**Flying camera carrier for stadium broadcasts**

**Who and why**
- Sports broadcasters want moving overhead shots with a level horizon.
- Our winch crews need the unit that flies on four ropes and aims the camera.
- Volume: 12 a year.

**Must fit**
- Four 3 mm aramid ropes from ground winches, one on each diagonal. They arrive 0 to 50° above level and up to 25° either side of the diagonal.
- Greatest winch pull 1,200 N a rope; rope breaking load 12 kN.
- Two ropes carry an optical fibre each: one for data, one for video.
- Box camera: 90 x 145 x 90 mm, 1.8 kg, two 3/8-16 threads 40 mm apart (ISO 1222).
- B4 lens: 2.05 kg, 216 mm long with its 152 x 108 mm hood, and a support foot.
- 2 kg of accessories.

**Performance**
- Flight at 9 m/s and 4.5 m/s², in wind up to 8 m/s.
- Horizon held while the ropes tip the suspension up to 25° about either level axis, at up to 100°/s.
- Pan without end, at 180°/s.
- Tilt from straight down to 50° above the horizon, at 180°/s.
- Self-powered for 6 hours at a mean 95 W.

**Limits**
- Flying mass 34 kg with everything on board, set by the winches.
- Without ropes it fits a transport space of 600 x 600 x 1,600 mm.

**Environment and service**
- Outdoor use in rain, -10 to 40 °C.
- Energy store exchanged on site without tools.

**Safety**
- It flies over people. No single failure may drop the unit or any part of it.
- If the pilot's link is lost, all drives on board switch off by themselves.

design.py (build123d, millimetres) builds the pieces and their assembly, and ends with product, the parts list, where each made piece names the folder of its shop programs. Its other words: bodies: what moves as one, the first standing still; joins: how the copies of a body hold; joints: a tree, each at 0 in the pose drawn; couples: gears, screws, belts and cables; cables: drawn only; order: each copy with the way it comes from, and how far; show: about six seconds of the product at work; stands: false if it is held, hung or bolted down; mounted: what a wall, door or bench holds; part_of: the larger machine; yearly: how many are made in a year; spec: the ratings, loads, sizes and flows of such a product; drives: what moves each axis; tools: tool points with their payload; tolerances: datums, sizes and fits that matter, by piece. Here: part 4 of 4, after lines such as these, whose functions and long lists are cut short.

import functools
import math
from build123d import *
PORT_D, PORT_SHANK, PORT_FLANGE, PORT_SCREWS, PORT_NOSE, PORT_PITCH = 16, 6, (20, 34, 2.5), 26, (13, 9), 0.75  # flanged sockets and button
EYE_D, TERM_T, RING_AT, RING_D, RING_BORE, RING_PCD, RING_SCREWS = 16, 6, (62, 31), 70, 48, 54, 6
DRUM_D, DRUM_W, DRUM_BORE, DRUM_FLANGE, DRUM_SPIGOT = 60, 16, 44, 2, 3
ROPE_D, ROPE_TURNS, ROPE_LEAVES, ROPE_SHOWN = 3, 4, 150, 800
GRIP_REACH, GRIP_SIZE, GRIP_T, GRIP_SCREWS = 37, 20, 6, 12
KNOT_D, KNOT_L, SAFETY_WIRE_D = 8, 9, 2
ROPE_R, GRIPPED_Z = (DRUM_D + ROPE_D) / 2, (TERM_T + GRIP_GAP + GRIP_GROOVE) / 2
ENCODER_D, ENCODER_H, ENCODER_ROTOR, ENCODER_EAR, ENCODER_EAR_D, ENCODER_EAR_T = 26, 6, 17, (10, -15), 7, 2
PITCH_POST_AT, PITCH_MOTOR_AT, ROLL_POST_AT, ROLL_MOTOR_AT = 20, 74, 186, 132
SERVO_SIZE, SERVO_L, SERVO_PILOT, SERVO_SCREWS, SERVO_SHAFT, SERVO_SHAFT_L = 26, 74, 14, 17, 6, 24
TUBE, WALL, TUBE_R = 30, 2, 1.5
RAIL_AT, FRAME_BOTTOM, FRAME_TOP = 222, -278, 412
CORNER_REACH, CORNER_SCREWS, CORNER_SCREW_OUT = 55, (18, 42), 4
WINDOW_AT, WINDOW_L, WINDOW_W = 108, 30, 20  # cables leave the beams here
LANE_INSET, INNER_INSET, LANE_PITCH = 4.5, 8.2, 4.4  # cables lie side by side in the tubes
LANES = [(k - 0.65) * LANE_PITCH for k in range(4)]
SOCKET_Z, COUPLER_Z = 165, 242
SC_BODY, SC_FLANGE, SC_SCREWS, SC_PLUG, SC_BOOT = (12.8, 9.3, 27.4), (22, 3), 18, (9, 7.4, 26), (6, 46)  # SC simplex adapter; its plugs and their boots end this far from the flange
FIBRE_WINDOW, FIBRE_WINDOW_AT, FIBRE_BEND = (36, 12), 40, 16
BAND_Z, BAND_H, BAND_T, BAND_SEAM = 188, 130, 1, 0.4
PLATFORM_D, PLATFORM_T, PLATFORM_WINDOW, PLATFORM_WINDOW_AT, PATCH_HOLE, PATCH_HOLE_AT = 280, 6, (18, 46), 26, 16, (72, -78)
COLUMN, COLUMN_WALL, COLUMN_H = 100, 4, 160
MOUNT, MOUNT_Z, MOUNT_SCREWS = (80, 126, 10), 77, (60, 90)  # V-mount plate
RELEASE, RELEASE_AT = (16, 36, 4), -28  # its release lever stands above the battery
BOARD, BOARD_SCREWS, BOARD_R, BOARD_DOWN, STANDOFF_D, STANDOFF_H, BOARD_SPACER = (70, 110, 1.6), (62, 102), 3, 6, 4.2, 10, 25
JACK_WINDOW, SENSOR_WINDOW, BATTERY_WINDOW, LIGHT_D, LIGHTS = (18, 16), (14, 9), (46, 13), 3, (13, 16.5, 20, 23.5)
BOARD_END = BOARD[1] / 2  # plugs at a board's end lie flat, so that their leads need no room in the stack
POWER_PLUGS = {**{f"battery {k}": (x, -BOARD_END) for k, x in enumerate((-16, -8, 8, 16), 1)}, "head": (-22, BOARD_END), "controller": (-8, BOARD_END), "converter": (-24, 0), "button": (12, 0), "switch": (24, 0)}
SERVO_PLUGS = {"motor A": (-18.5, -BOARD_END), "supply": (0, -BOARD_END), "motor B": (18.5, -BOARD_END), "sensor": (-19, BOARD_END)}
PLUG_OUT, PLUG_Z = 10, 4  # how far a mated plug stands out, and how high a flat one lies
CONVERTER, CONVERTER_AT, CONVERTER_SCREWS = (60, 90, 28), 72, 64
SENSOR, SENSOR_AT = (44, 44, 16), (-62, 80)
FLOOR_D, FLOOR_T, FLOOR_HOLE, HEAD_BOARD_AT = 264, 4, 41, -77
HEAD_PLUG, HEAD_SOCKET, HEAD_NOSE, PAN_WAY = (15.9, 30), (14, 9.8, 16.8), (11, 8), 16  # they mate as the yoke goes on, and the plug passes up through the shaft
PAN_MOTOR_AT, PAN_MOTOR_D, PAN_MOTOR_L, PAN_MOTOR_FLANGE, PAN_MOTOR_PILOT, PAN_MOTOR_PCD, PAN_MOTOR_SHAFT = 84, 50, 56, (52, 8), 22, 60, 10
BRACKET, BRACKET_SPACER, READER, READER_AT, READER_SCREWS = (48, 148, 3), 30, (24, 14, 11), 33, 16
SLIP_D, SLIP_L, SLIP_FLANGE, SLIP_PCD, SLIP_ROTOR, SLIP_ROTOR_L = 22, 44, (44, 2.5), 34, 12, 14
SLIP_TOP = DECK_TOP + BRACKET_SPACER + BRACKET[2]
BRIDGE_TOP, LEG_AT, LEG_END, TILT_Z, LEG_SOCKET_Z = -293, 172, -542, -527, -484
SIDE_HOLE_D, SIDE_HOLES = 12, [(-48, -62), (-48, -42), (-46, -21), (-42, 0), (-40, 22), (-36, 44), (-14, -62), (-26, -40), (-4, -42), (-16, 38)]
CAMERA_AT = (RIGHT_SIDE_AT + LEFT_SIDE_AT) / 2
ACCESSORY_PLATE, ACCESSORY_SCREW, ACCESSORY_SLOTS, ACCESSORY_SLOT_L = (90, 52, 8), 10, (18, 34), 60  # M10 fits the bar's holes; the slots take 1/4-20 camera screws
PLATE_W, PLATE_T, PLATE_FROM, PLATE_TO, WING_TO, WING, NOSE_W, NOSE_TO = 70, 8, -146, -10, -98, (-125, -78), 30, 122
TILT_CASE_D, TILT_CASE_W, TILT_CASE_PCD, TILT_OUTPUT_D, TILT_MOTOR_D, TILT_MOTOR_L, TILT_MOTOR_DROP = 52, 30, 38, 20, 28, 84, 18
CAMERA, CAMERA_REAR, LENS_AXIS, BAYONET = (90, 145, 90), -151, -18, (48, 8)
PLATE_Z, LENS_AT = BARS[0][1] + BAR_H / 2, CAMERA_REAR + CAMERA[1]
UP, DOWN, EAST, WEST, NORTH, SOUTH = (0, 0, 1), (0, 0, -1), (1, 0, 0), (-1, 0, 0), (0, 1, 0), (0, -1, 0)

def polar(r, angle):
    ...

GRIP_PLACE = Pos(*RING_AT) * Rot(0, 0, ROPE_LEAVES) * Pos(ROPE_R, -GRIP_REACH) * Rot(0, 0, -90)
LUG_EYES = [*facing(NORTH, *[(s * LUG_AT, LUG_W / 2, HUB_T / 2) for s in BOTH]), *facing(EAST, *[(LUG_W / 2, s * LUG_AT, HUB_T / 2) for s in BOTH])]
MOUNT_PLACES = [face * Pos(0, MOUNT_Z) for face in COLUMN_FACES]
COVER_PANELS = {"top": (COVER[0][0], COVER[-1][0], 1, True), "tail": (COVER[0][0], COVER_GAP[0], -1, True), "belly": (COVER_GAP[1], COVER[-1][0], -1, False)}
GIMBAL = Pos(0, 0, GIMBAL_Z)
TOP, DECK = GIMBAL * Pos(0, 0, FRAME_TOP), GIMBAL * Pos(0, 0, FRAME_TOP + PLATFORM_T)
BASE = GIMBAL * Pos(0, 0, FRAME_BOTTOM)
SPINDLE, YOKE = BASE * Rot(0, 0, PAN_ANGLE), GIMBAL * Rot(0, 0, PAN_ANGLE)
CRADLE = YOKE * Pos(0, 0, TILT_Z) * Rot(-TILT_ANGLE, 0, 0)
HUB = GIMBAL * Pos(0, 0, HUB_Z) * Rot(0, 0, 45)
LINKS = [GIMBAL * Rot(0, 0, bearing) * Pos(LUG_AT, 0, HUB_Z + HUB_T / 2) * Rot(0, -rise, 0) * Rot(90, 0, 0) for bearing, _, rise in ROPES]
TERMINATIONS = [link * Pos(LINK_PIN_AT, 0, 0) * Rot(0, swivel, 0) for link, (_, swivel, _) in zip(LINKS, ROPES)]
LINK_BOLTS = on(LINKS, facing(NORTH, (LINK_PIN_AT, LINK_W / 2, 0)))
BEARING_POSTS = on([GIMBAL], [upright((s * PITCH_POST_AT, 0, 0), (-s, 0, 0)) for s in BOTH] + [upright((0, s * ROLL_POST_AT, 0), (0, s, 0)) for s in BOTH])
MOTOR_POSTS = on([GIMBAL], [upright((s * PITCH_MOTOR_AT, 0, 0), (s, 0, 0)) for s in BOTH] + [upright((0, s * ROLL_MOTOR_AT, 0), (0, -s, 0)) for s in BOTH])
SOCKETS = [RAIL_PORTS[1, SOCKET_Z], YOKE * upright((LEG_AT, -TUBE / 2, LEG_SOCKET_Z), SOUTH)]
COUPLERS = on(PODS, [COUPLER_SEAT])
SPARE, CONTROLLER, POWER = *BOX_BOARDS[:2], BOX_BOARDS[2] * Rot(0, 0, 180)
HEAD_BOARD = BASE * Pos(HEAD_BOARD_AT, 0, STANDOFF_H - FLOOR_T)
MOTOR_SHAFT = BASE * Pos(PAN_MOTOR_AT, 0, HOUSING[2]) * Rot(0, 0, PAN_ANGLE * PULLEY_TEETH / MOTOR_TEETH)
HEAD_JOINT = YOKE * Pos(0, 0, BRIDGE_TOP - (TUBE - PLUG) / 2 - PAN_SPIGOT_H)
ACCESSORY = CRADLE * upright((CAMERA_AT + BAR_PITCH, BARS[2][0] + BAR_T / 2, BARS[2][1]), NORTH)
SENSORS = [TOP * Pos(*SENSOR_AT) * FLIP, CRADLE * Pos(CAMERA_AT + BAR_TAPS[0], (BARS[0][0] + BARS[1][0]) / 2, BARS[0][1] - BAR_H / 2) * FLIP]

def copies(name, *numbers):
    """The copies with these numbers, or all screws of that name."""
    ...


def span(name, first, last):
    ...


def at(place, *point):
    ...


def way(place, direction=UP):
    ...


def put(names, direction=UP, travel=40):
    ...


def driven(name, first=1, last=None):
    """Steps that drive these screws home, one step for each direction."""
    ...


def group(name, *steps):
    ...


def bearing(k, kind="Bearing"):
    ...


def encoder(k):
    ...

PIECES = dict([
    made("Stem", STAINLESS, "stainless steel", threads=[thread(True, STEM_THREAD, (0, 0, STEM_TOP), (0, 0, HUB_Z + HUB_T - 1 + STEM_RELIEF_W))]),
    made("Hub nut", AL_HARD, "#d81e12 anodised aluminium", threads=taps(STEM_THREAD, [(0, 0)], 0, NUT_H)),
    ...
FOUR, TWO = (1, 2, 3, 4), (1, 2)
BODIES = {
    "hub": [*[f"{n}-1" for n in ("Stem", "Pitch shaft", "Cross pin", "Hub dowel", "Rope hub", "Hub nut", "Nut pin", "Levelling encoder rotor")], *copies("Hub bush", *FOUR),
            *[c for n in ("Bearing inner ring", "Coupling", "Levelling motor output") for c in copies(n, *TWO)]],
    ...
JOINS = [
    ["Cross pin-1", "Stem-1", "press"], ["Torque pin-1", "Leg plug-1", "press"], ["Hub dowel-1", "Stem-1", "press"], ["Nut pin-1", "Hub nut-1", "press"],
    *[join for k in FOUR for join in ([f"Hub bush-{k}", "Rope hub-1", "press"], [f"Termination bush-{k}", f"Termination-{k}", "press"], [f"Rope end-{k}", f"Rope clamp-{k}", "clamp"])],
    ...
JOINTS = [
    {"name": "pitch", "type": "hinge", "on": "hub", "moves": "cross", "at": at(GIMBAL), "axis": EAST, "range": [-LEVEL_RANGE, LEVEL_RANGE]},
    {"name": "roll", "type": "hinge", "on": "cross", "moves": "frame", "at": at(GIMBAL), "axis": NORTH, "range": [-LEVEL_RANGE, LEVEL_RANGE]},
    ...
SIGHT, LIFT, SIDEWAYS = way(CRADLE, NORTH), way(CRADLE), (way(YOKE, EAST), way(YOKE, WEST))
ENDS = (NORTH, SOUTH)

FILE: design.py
ORDER = [  # leads are drawn in before each tube is closed; the ropes are wound on and clamped on site
    # gimbal cross
    put("Cross arm-1"), put("Cross beam-1"), *driven("Lap screw"), put(copies("Post dowel", *FOUR), UP, 10), put(copies("Pitch buffer", *TWO), UP, 14), put("Motor junction-1", EAST), *driven("Junction screw"),
    *[group(f"bearing post {k}", put(f"Bearing post-{k}"), put(bearing(k), way(BEARING_POSTS[k - 1]), 10), *(encoder((k + 1) // 2) if k % 2 else [])) for k in FOUR],
    group("stem", put("Stem-1"), put("Pitch shaft-1", EAST, 70), put("Cross pin-1", NORTH), put("Hub dowel-1"), put("@bearing post 1", EAST), put("@bearing post 2", WEST), put("Coupling-1", EAST, 20), put("Coupling-2", WEST, 20)),
    put("@stem", UP, 60), *driven("Long post screw"),
    *[step for k, side in zip(FOUR, (EAST, WEST, UP, UP)) for step in (
        group(f"motor {k}", put(f"Motor post-{k}"), put([f"Levelling motor-{k}", f"Levelling motor output-{k}"], way(MOTOR_POSTS[k - 1])), *driven("Levelling motor screw", 4 * k - 3, 4 * k)),
        put(f"@motor {k}", side), *driven("Post screw", 2 * k + 3, 2 * k + 4))],
    *[step for k, end in zip(TWO, ENDS) for step in (
        put(f"Coupling-{k + 2}", end, 20), put(f"@bearing post {k + 2}", UP), *driven("Post screw", 2 * k - 1, 2 * k), put(f"Buffer-{k}", end, 12),
        group(f"clamp {k}", put(f"Rail clamp-{k}"), put(f"Roll trunnion-{k}", end, 80), *driven("Roll stop screw", 2 * k - 1, 2 * k)), put(f"@clamp {k}", end, 50))],
    # rope hub
    group("rope hub", put("Rope hub-1"), *[put(f"Hub bush-{k}", way(HUB * eye), 12) for k, eye in zip(FOUR, LUG_EYES)],
          *[step for k, link in zip(FOUR, LINKS) for step in (put(f"Rope link-{k}", way(link, EAST), 25), put(f"Link bolt-{k}", way(link), 31), put(f"Lock nut-{k}", way(link, DOWN), 11))]),
    put("@rope hub", UP, 60), put("Hub nut-1"), put("Nut pin-1", NORTH, 24),
    *[step for k, plate, bolt in zip(FOUR, TERMINATIONS, LINK_BOLTS) for step in (
        group(f"termination {k}", put(f"Termination-{k}"), put(f"Termination bush-{k}", way(plate, SOUTH), 10), put(f"Rope ring-{k}", way(plate)), *driven("Ring screw", RING_SCREWS * (k - 1) + 1, RING_SCREWS * k),
              put(f"Rope end-{k}", way(plate)), put(f"Rope clamp-{k}", way(plate)), *driven("Rope clamp screw", 4 * k - 3, 4 * k)),
        put(f"@termination {k}", way(plate, EAST), 25), put(f"Termination bolt-{k}", way(bolt), 27), put(f"Lock nut-{k + 4}", way(bolt, DOWN), 11))],
    # pan unit on the bottom beam; the shaft is pressed into the lower bearing against the inner spacer
    group("floor", put("Dome floor-1"), put(span("Standoff", 5, 8), DOWN, 15), put(span("Rim block", 7, 10)), *driven("Rim block screw", 13, 20)),
    group("deck", put("Pan deck-1"), put(["Pan motor-1", "Pan motor output-1"], DOWN), *driven("Pan motor screw"), put(copies("Bracket spacer", *TWO), UP, 10),
          put("Motor key-1", way(MOTOR_SHAFT, EAST), 10), put("Motor pulley-1"), put("Set screw-2", way(MOTOR_SHAFT, WEST), 10)),
    group("bracket", put("Slip ring bracket-1"), put("Pan encoder head-1", DOWN), *driven("Bracket screw", 3, 4)),
    group("pan unit", put("Pan housing-1"), put(copies("Deck dowel", *TWO)), put(bearing(1, "Pan bearing"), UP, 70), put(["Pan spacer-1", "Pan inner spacer-1"], UP, 70),
          *[step for k, end in zip(TWO, ENDS) for step in (put(f"Bottom beam-{k}", end, 60), put(f"Corner block-{k + 2}", end, 70))], *driven("Spigot screw"), put("@floor", DOWN), *driven("Floor screw"),
          put("Pan shaft-1", DOWN, 110), put(bearing(2, "Pan bearing"), UP, 50), put("Key-1", way(SPINDLE, EAST), 10), put("@deck", UP, 80), *driven("Deck screw"),
          put("Pan pulley-1"), put("Tab washer-1"), put("Shaft nut-1"), put("Pan encoder ring-1"), {"put": ["Pan belt-1"], "in_place": "wound"}, put("Head plug-1", UP, 120), put("Set screw-1", way(SPINDLE, NORTH), 32),
          put("Drive sleeve-1", UP, 60), put("@bracket"), *driven("Bracket screw", 1, 2), put(["Slip ring stator-1", "Slip ring rotor-1"], UP, 70), *driven("Slip ring screw"),
          put("Servo board-3"), *driven("Board screw", 5, 8), put(copies("Notch seal", 3, 4)), put("Dome-1", UP, 130), *driven("Cover screw", 5, 8)),
    # frame
    *[step for k, end in zip(TWO, ENDS) for step in (put(f"Rail-{k}", end), put(f"Clamp plate-{k}", end), put(f"Coupler housing-{k}", ENDS[k % 2], 10))], *driven("Clamp screw"), *driven("Coupler housing screw"),
    *[step for k, seat in zip(TWO, COUPLERS) for step in (put(f"Fibre coupler-{k}", way(seat), 50), put(copies("Coupler screw", 2 * k - 1, 2 * k), way(seat), 50))],
    put("Socket-1", SOUTH, 10), put("Power button-1", NORTH, 10), *driven("Socket screw", 1, 4), put("Plug-1", SOUTH, 10), put("@pan unit", DOWN, 70),
    group("top beam", put("Top beam-1"), put("Beam core-1", NORTH, 320), put("Corner block-1", NORTH, 70), put("Corner block-2", SOUTH, 70), put(copies("Notch seal", *TWO), DOWN)),
    put("@top beam", UP, 70), *driven("Frame corner screw"),
    # platform; the boards are plugged in the open, and the battery frame then slides over them
    group("controller", put("Controller box-1"), put(span("Clinch nut", 1, 4), UP, 5), put(span("Clinch nut", 5, 8), DOWN, 5), put(span("Standoff", 1, 4), SOUTH, 15), put("Servo board-2", NORTH, 90), put(span("Spacer", 1, 4), NORTH, 10),
          put("Servo board-1", NORTH, 60), put(span("Spacer", 5, 8), NORTH, 10), put("Power board-1", NORTH), *driven("Board screw", 1, 4), put("Battery foot-1", DOWN), *driven("Box screw")),
    group("platform", put("Platform-1"), put("Platform bush-1", UP, 12), put(span("Rim block", 1, 2)), put(span("Rim block", 3, 6), DOWN), *driven("Rim block screw", 1, 12), put("@controller"), *driven("Foot screw"),
          put(["Network switch-1", "Video converter-1", "Inertial sensor-1"], DOWN), *driven("Converter screw"), *driven("Frame sensor screw")),
    put("@platform"), *driven("Platform screw"), put("Battery frame-1", UP, 170), *driven("Battery frame screw"),
    *[put(f"V-mount plate-{k}", way(DECK * MOUNT_PLACES[k - 1])) for k in FOUR], *driven("Mount screw"), put("Controller panel-1"), *driven("Panel screw"),
    put("Bowl-1", DOWN, 45), *driven("Cover screw", 1, 4),
    # yoke, cradle and camera; a setting bar through both leg plugs keeps them in line while the corner screws are tightened
    group("yoke", put("Yoke bridge-1"), put("Beam core-2", SIDEWAYS[0], 270), *driven("Core screw"), *driven("Bridge screw"), put("Head socket-1"), put("Corner block-5", SIDEWAYS[0], 70), put("Corner block-6", SIDEWAYS[1], 70),
          put(["Right leg-1", "Left leg-1"], DOWN, 70), put(copies("Leg plug", *TWO), DOWN, 50), *driven("Yoke corner screw"), put("Torque pin-1", SIDEWAYS[0], 15), put("Buffer-3", SIDEWAYS[0], 12),
          put("Socket-2", way(SOCKETS[1]), 10), *driven("Socket screw", 5, 6), put("Plug-2", way(SOCKETS[1]), 10)),
    put("@yoke", DOWN), *driven("Pan flange screw"),
    group("right side", put("Right cradle side-1"), put([*bearing(5), "Cradle bush-1"], SIDEWAYS[0], 14), put(["Tilt motor-1", "Tilt motor output-1"], SIDEWAYS[0]), *driven("Tilt motor screw")),
    group("left side", put("Left cradle side-1"), put([*bearing(6), "Cradle bush-2"], SIDEWAYS[1], 14), *driven("Tilt stop screw")),
    group("cradle", put("@right side"), put(span("Cradle bar", 1, 3), SIDEWAYS[1]), put("@left side", SIDEWAYS[1]), *driven("Bar screw"), put("Inertial sensor-2", way(SENSORS[1])), *driven("Cradle sensor screw"),
          put("Camera plate-1", LIFT, 20), *driven("Plate screw"), put("Camera interface-1", LIFT, 20), *driven("Interface screw"), put("Accessory plate-1", SIGHT), *driven("Accessory plate screw")),
    put("@cradle", DOWN, 220), put("Drive trunnion-1", SIDEWAYS[0], 80), put("Idler trunnion-1", SIDEWAYS[1], 55), *driven("Trunnion screw"),
    put("Camera-1", SIGHT, 280), put(copies("Camera screw", *TWO), way(CRADLE, DOWN), 15), put(["Lens-1", "Front glass-1"], SIGHT), *driven("Lens screw"),
    {"put": ["Lens band-1"], "in_place": "wound"}, *[{"put": [f"Rain cover {panel}-1"], "in_place": "tied"} for panel in COVER_PANELS], {"put": ["White band-1"], "in_place": "wound"},
    put(copies("Battery", *FOUR), UP, 150), put("Hood-1", UP, 200), put("Thumb screw-1", NORTH, 12), put("Thumb screw-2", SOUTH, 12),
]


def cable(d, finish, *runs):
    """A run is a body, a place and corners in it; a corner is rounded to three diameters and a little, or to its fourth number."""
    corners = [(body, (place * Pos(*p[:3])).position, p[3] if len(p) > 3 else 3.2 * d) for body, place, *points in runs for p in points]
    ways = [(b[1] - a[1]).normalized() for a, b in zip(corners, corners[1:])]
    stations = [(corners[0][0], corners[0][1], ways[0])]
    for (body, corner, r), before, after in zip(corners[1:], ways, ways[1:]):
        reach = r * math.tan(math.radians(before.get_angle(after)) / 2)
        stations += [(body, corner - before * reach, before), (body, corner + after * reach, after)]
    stations.append((corners[-1][0], corners[-1][1], ways[-1]))
    stations = [s for k, s in enumerate(stations) if not k or (s[1] - stations[k - 1][1]).length > 0.5]
    return {"d": d, "finish": finish, "through": [[body, [round(v, 2) for v in point], [round(v, 4) for v in heading]] for body, point, heading in stations]}


def rope(k):
    """In from the winch, four times round the ring, and on to the clamp."""
    plate, body, low = TERMINATIONS[k - 1], f"termination {k}", TERM_T / 2 + ROPE_D / 2
    sweep, steps = 360 * ROPE_TURNS + 270 - ROPE_LEAVES, 4 * ROPE_TURNS + 1
    turns = [plate * Pos(*RING_AT, low + (DRUM_W - ROPE_D) * i / steps) * Rot(0, 0, 270 - sweep * i / steps) * Pos(ROPE_R, 0) for i in range(steps + 1)]
    stations = [(turns[0] * Pos(0, ROPE_SHOWN), SOUTH), *[(turn, SOUTH) for turn in turns], (plate * GRIP_PLACE * Pos(-GRIP_SIZE / 2, 0, low), EAST)]
    return {"d": ROPE_D, "finish": "white fabric", "through": [[body, at(place), way(place, heading)] for place, heading in stations]}


def tail(k):
    """Where the rope comes out of its knot; x runs on along it."""
    return TERMINATIONS[k - 1] * GRIP_PLACE * Pos(GRIP_SIZE / 2 + KNOT_L, 0, GRIPPED_Z)


def fibre_exit(k):
    """Where the rope leaves its ring and dips to the clamp; the fibre runs straight on along x, above clamp and knot."""
    return TERMINATIONS[k - 1] * GRIP_PLACE * Pos(-GRIP_REACH, 0, TERM_T / 2 + DRUM_W - ROPE_D / 2)


def through_ring(k, angle):
    """Clockwise about the stem, along the inside of a rope ring."""
    x, y = polar(DRUM_BORE / 2 - 2 * SAFETY_WIRE_D, angle)
    return f"termination {k}", TERMINATIONS[k - 1] * Pos(*RING_AT), (x, y, -DRUM_W, 14), (x, y, 2 * DRUM_W, 14)


def plug(board, name, reach=12):
    """From a board's plug straight out, to the lead's first corner."""
    x, y = {**POWER_PLUGS, **SERVO_PLUGS}[name]
    if abs(y) < BOARD_END:
        return "frame", board, (x, y, BOARD[2]), (x, y, BOARD[2] + PLUG_OUT + reach)
    return "frame", board, *[(x, y + math.copysign(1, y) * out, BOARD[2] + PLUG_Z) for out in (-PLUG_OUT, PLUG_OUT + reach)]


def back(run):
    return (*run[:2], *run[:1:-1])


def beam_run(s, lane, up, to, inset=LANE_INSET, leaves=WINDOW_AT - 4):
    """Round a corner of the frame, along the top (or bottom) beam and out of its window."""
    z = FRAME_TOP - TUBE / 2 - inset if up else FRAME_BOTTOM + TUBE / 2 + inset
    out = (lane - 1.5) * LANE_PITCH, s * leaves
    return "frame", GIMBAL, (LANES[lane], s * (RAIL_AT - inset), z), (LANES[lane], s * (RAIL_AT - CORNER_REACH - TUBE / 2), z), (*out, z), (*out, to)


def port_run(s, z, lane, r):
    """From the back of a rail's socket up the rail, into its lane."""
    y = RAIL_AT - TUBE / 2 + PORT_SHANK
    return "frame", GIMBAL, (0, s * y, z), (0, s * (y + r), z), (LANES[lane], s * (y + r), COUPLER_Z + 53), (LANES[lane], s * (RAIL_AT - LANE_INSET), COUPLER_Z + 93)


def coupler_run(k, side, reach):
    """From the boot of a coupler's outer (side 1) or inner plug straight on."""
    return "frame", COUPLERS[k], (0, 0, side * SC_BOOT[1]), (0, 0, side * (SC_BOOT[1] + reach), FIBRE_BEND)


def fibre(s, z):
    """Up the rail and along the top beam, in wide bends."""
    body, place, *corners = beam_run(s, 1, True, z)
    return body, place, *[(*corner, FIBRE_BEND) for corner in [(LANES[1], s * (RAIL_AT - LANE_INSET), FRAME_TOP - 2 * TUBE - TUBE / 2), *corners]]


def frame(*points, place=GIMBAL):
    return "frame", place, *points


def cradle(*points):
    return "cradle", CRADLE, *points


BLACK_LEAD, GREY_LEAD, RED_LEAD, FIBRE, STEEL_WIRE = "black rubber", "#70757f rubber", "#a8281e rubber", "#e8e0a8 plastic", "stainless steel"
JACK_Z, UNIT_Z, UNIT_SIDE, UNIT_END = BOARD[2] + JACK_WINDOW[1] / 2 - 1, FRAME_TOP - CONVERTER[2] / 2, CONVERTER_AT - CONVERTER[0] / 2, CONVERTER[1] / 2
HARNESS_Z, INTERFACE_FOOT = BRIDGE_TOP - TUBE / 2 - LANE_INSET, PLATE_Z + PLATE_T

# Supply rails
#   28.8 V, 3.3 A mean and 9 A peak: two pairs of 14.4 V batteries in series, each pair through a diode, then a 10 A fuse and the MOSFET that the power button switches
#     branches: 4 A fuse to the controller; 5 A fuse to the head, and there a 2.5 A fuse before the slip ring (two ways of 2 A) and the camera
#   12 V, 1 A: step-down converter and resettable fuse on the power board, for network switch and video converter
#   5 V, 0.6 A and 3.3 V, 0.4 A: on each servo board, for encoders, sensors, controller and network port
#   12 V, 3.3 A: converter in the camera interface, for camera and lens servos
# Loads, with their drivers and cables
#   pitch motors (2 x 1.2 A peak) and roll motors (the same): bridges A and B of Servo board-1; two suspension leads, socket, loop, junction box, motor leads
#     the two motors of an axis lie on the legs U-V and W-V, and lean on each other with a tenth of their torque, which takes up the gears' play
#   their encoders and the absolute encoders on the pitch and roll shafts: the RS-485 buses in the same leads
#   frame's inertial sensor: sensor input of Servo board-1, RS-485; Servo board-2 is the spare and stays unplugged
#   the voltage of each pair of batteries and the temperature under the hood: by the controller's supply lead to Servo board-1, which reports them to the pilot
#   pan motor (3 A peak) and its encoder: bridge A of Servo board-3, pan motor lead; pan ring encoder: its sensor input
#   tilt motor (3 A peak) and its encoder: bridge B of Servo board-3; slip ring (two ways a phase), head plug, yoke harness, tilt loop, camera interface
#   camera, lens and the cradle's inertial sensor: 28.8 V the same way; control by a network lead of their own, from the switch to the slip ring and on to the camera interface
#   video: by the coaxial way of each connector and of the slip ring to the video converter and rope 3; data by rope 1 and the network switch
#   the stop buttons are on the winches and the pilot's console, and end the console's heartbeat; a watchdog on each servo board then holds both bridges off, as it does when the fibre breaks
#   the power button cuts the supply of all drives
CABLES = [
    # ropes, the eyes that end the plain ones, and the fibres of the others
    *[rope(k) for k in FOUR],
    *[cable(2, "white fabric", (f"termination {k}", tail(k), (0, 0, 0), (12, 0, 0, 8), (27, 15, 0, 10), (42, 0, 1, 10), (27, -15, 2, 10), (14, -2, 3))) for k in (2, 4)],
    *[cable(2, FIBRE, (f"termination {k}", fibre_exit(k), (0, 0, 0), (GRIP_REACH + 33, 0, 0, FIBRE_BEND)), frame((0, s * 10, BAND_Z - 8, 20), (0, s * 20, BAND_Z + 115, 25), (0, s * 90, BAND_Z + 115, 25), (0, s * 112, BAND_Z - 20, 20)), back(coupler_run(k // 2, 1, 30)))
      for k, s in ((1, 1), (3, -1))],
    cable(2, FIBRE, coupler_run(0, -1, 12), fibre(1, 342), frame((84, 66, 342, FIBRE_BEND), (84, 66, UNIT_Z, FIBRE_BEND), (84, UNIT_END, UNIT_Z))),
    cable(2, FIBRE, coupler_run(1, -1, 12), fibre(-1, 350), frame((-84, -70, 350, FIBRE_BEND), (-84, -70, UNIT_Z, FIBRE_BEND), (-84, -UNIT_END, UNIT_Z))),
    # safety wires, closed by swaged sleeves: one holds all four rings together, the other hangs slack round the cross beam and bridges hub, nut and stem
    cable(SAFETY_WIRE_D, STEEL_WIRE, *[through_ring(k, -100) for k in FOUR[::-1]], through_ring(4, -100)[:3]),
    cable(SAFETY_WIRE_D, STEEL_WIRE, through_ring(4, -150), through_ring(3, -150), ("cross", GIMBAL, (-48, -30, -22, 30), (-18, -44, -69, 10), (18, -44, -69, 10), (48, -30, -22, 30)), through_ring(4, -150)[:3]),
    # batteries, button and 12 V
    *[cable(3.5, RED_LEAD, frame((-RELEASE_AT, MOUNT[1] / 2, MOUNT[2] / 2), (-RELEASE_AT, COLUMN_H - MOUNT_Z + PLUG_OUT + reach, MOUNT[2] / 2), place=DECK * mount), back(plug(POWER, name, reach + BOARD_DOWN)))
      for mount, name, reach in zip(MOUNT_PLACES, ("battery 3", "battery 4", "battery 1", "battery 2"), (8, 8, 8, 13))],
    cable(3, BLACK_LEAD, port_run(-1, SOCKET_Z, 0, 11), beam_run(-1, 0, True, 368), frame((21, 9, 368), (21, 9, 428), (12, 41, 466)), back(plug(POWER, "button", 11))),
    *[cable(3, RED_LEAD, plug(POWER, name, 11), frame((s * 24, 41, 464), (s * 24, 17, 430), (s * 24, 17, UNIT_Z), (s * UNIT_SIDE, 17, UNIT_Z))) for name, s in (("switch", 1), ("converter", -1))],
    cable(3.5, RED_LEAD, plug(POWER, "controller"), back(plug(CONTROLLER, "supply"))),
    # controller: network, sensor and suspension
    cable(4, GREY_LEAD, frame((CONVERTER_AT + 3, -UNIT_END, UNIT_Z), (PATCH_HOLE_AT[0] + 3, PATCH_HOLE_AT[1], UNIT_Z)), frame((PATCH_HOLE_AT[0] + 3, PATCH_HOLE_AT[1], COLUMN_H + 36), place=DECK),
          frame((0, BOARD_END + 42, JACK_Z), (0, BOARD_END, JACK_Z), place=CONTROLLER)),
    cable(3, BLACK_LEAD, plug(CONTROLLER, "sensor", 24), frame((PATCH_HOLE_AT[0] - 3, PATCH_HOLE_AT[1], COLUMN_H + 28), place=DECK),
          frame((PATCH_HOLE_AT[0] - 3, PATCH_HOLE_AT[1], 362), (-40, 50, 372), (*SENSOR_AT, 372), (*SENSOR_AT, FRAME_TOP - SENSOR[2]))),
    cable(3.5, BLACK_LEAD, port_run(1, SOCKET_Z, 0, 13.5), beam_run(1, 0, True, 356), frame((-23, -3, 356), (-23, -3, 420)), back(plug(CONTROLLER, "motor B", 6))),
    cable(3.5, BLACK_LEAD, frame((-3.6, RAIL_AT - TUBE / 2 + PORT_SHANK, SOCKET_Z), (-3.6, RAIL_AT + 3, SOCKET_Z), (-10, RAIL_AT + 3, COUPLER_Z - 27), (-10, RAIL_AT - INNER_INSET, COUPLER_Z + 53), (LANES[0], RAIL_AT - INNER_INSET, COUPLER_Z + 93)),
          beam_run(1, 0, True, 336, INNER_INSET, WINDOW_AT + 1), frame((-6.6, 60, 336), (23, -3, 336), (23, -3, 420)), back(plug(CONTROLLER, "motor A", 6))),
    cable(4.2, "#b9a9a0 rubber", ("cross", GIMBAL, (18, 76, -58), (18, 76, -118, 22), (-22, 104, -118, 22), (-22, 104, -20, 40)), frame((-34, 160, 20, 25), (-30, 130, 70, 25), (0, 190, 100, 25), (0, 190, SOCKET_Z - 20))),
    cable(3, BLACK_LEAD, ("cross", GIMBAL, (140, 0, -SERVO_SIZE / 2), (140, 0, -34), (60, 84, -50), (24, 84, -50))),
    cable(3, BLACK_LEAD, ("cross", GIMBAL, (-140, 0, -SERVO_SIZE / 2), (-140, 0, -34), (-40, 44, -74), (18, 94, -74), (18, 94, -58))),
    cable(3, BLACK_LEAD, ("cross", GIMBAL, (SERVO_SIZE / 2, 80, 0), (25, 80, 0), (19, 82, -42))),
    cable(3, BLACK_LEAD, ("cross", GIMBAL, (SERVO_SIZE / 2, -80, 0), (23, -80, 0), (22, -70, -75), (16, 24, -73), (18, 48, -50), (18, 68, -50))),
    cable(2, BLACK_LEAD, ("cross", GIMBAL, (17, ENCODER_D / 2, -3), (17, 24, -8), (20, 70, -28), (20, 74, -42))),
    cable(2, BLACK_LEAD, ("cross", GIMBAL, (ENCODER_D / 2, ROLL_POST_AT + 3, 0), (22, ROLL_POST_AT + 3, 0), (22, 150, -26), (18, 126, -50), (18, 108, -50))),
    # down the rails: the head's supply, two network leads and the video
    cable(4.2, RED_LEAD, plug(POWER, "head", 6), frame((-23, 9, 422), (-23, 9, 366)), back(beam_run(1, 3, True, 366)), beam_run(1, 3, False, FRAME_BOTTOM + 68), frame((-70, 70, 60), (HEAD_BOARD_AT, -79, 60), place=BASE), back(plug(HEAD_BOARD, "supply", 14))),
    cable(4, GREY_LEAD, frame((60, UNIT_END, UNIT_Z), (60, 70, UNIT_Z), (60, 70, 352)), back(beam_run(1, 2, True, 352)), beam_run(1, 2, False, FRAME_BOTTOM + 50), frame((0, 84, 44), (0, 84, JACK_Z), (0, BOARD_END, JACK_Z), place=HEAD_BOARD)),
    cable(4, GREY_LEAD, frame((54, -UNIT_END, UNIT_Z), (54, -66, UNIT_Z), (54, -66, 356)), back(beam_run(-1, 3, True, 356)), beam_run(-1, 3, False, FRAME_BOTTOM + 88), frame((14, -66, 106), (14, -30, 113), (0, 5, 113), (0, 5, SLIP_TOP + SLIP_FLANGE[1]), place=BASE)),
    cable(4, BLACK_LEAD, frame((-60, -UNIT_END, UNIT_Z), (-60, -70, UNIT_Z), (-60, -70, 344)), back(beam_run(-1, 2, True, 344)), beam_run(-1, 2, False, FRAME_BOTTOM + 88), frame((4, -66, 106), (4, -30, 113), (4, -2, 113), (4, -2, SLIP_TOP + SLIP_FLANGE[1]), place=BASE)),
    # in the dome
    cable(4, BLACK_LEAD, plug(HEAD_BOARD, "motor B", 14), frame((-58, -79, 92), (-30, -22, 113), (-4, -2, 113), (-4, -2, SLIP_TOP + SLIP_FLANGE[1]), place=BASE)),
    cable(4, BLACK_LEAD, plug(HEAD_BOARD, "motor A", 14), frame((-94, -77, 42), (-66, -60, 44), (PAN_MOTOR_AT, -60, 44), (PAN_MOTOR_AT, -PAN_MOTOR_D / 2, 44), place=BASE)),
    cable(3, BLACK_LEAD, plug(HEAD_BOARD, "sensor", 10), frame((-90, 70, 86), (-40, READER_AT, 89), (-READER[0] / 2, READER_AT, 89), place=BASE)),
    # through the pan shaft, along the yoke, and the loop over the tilt joint
    cable(6, BLACK_LEAD, ("yoke", SPINDLE, (0, 0, SLIP_TOP - SLIP_L - SLIP_ROTOR_L)), ("yoke", HEAD_JOINT, (0, 0, 1 + HEAD_PLUG[1]))),
    cable(6, BLACK_LEAD, ("yoke", YOKE, (HEAD_SOCKET[0] / 2, 0, HARNESS_Z), (LEG_AT - LANE_INSET, 0, HARNESS_Z), (LEG_AT - LANE_INSET, 0, -380), (LEG_AT, 9.6, -430), (LEG_AT, 9.6, LEG_SOCKET_Z, 18.5), (LEG_AT, PORT_SHANK - TUBE / 2, LEG_SOCKET_Z))),
    cable(6, "#3a3d46 rubber", ("yoke", YOKE, (LEG_AT, -32, LEG_SOCKET_Z - 20), (LEG_AT, -32, -524, 30), (200, -32, -560, 40), (184, -24, -624, 30)),
          cradle((112, 42, -103, 40), (70, -48, -112, 24), (30, -52, -86, 24), (-74, -52, -86), (-74, -52, INTERFACE_FOOT))),
    # on the cradle
    cable(4, BLACK_LEAD, cradle((137, -TILT_CASE_D / 2, 0), (137, -48, 0), (137, *SIDE_HOLES[1]), (84, *SIDE_HOLES[1]), (64, -43, -77), (-92, -44, -77), (-92, -44, INTERFACE_FOOT))),
    cable(4, "#4a4d55 rubber", cradle((-111, SIDE_HOLES[0][0], -61), (-186, *SIDE_HOLES[0], 24), (-184, -16, -100, 80), (-106, 44, -186, 13), (-98, -46, -134, 24), (-101, -48, -108))),
    cable(4, BLACK_LEAD, cradle((-88, -88, -30), (-88, -88, -12), (CAMERA_AT - CAMERA[0] / 2, -88, -12))),
    cable(4, BLACK_LEAD, cradle((26, LENS_AT, -32), (26, LENS_AT + 26, -32))),
    # two shock cords lash the rain cover's tail to the cradle bars
    *[cable(3, GREY_LEAD, cradle((-62 + k, -39, 72), (-58 + k, -163, 38), (-56 + k, -162, -30, 40), (low, -165, -98), (low + 22, -82, -100), (low + 24, -68, -88))) for k, low in ((0, -28), (5, 4))],
]

product = {
    "name": "Cable-suspended stadium camera dolly",
    "yearly": 12,
    "pieces": PIECES,
    "bodies": BODIES,
    "joins": JOINS,
    "joints": JOINTS,
    "couples": [{"follows": "pan motor", "drive": "pan", "between": ["Motor pulley-1", "Pan pulley-1"], "belt": "Pan belt-1"}],
    "drives": [
        {"joint": "pitch", "by": ["Levelling motor-1", "Levelling motor output-1"], "rated": 9, "peak": 12.4, "speed": 120},
        {"joint": "roll", "by": ["Levelling motor-3", "Levelling motor output-3"], "rated": 9, "peak": 12.4, "speed": 120},
        {"joint": "pan", "by": ["Pan motor-1", "Pan motor output-1"], "rated": 6, "peak": 13, "speed": 180},
        {"joint": "tilt", "by": ["Tilt motor-1", "Tilt motor output-1"], "rated": 4, "peak": 8, "speed": 180},
    ],
    "tools": [{"on": "Accessory plate-1", "at": at(ACCESSORY, 0, ACCESSORY_SLOTS[0], 30), "payload_kg": 2}],
    "cables": CABLES,
    "order": ORDER,
    "tolerances": {"together": [["Stem", "Hub nut"]]},
    "stands": False,
    "mounted": ["Rope hub-1"],
    "part_of": "four-winch cable camera system",
    "show": [
        {"move": {"tilt": 55, "pan": 70}, "seconds": 1.3},
        {"move": {"pan": 220, "tilt": 20, "pitch": 16, "roll": -10}, "seconds": 1.6},
        {"move": {"pan": 360, "tilt": -45, "pitch": -16, "roll": 16}, "seconds": 1.8},
        {"move": {"tilt": 0, "pitch": 0, "roll": 0}, "seconds": 1.3},
    ],
    "spec": {"grams": 32100, "volts": 28.8, "watts": 95, "run_hours": 6, "celsius": [-10, 40], "use": "outdoor",
             "loads": [{"on": "Rope ring-1", "newtons": 1200, "way": way(TERMINATIONS[0], EAST), "at": at(TERMINATIONS[0], RING_AT[0], RING_AT[1] - DRUM_D / 2, (TERM_T + ROPE_D) / 2)}]},  # the most that a winch pulls
}
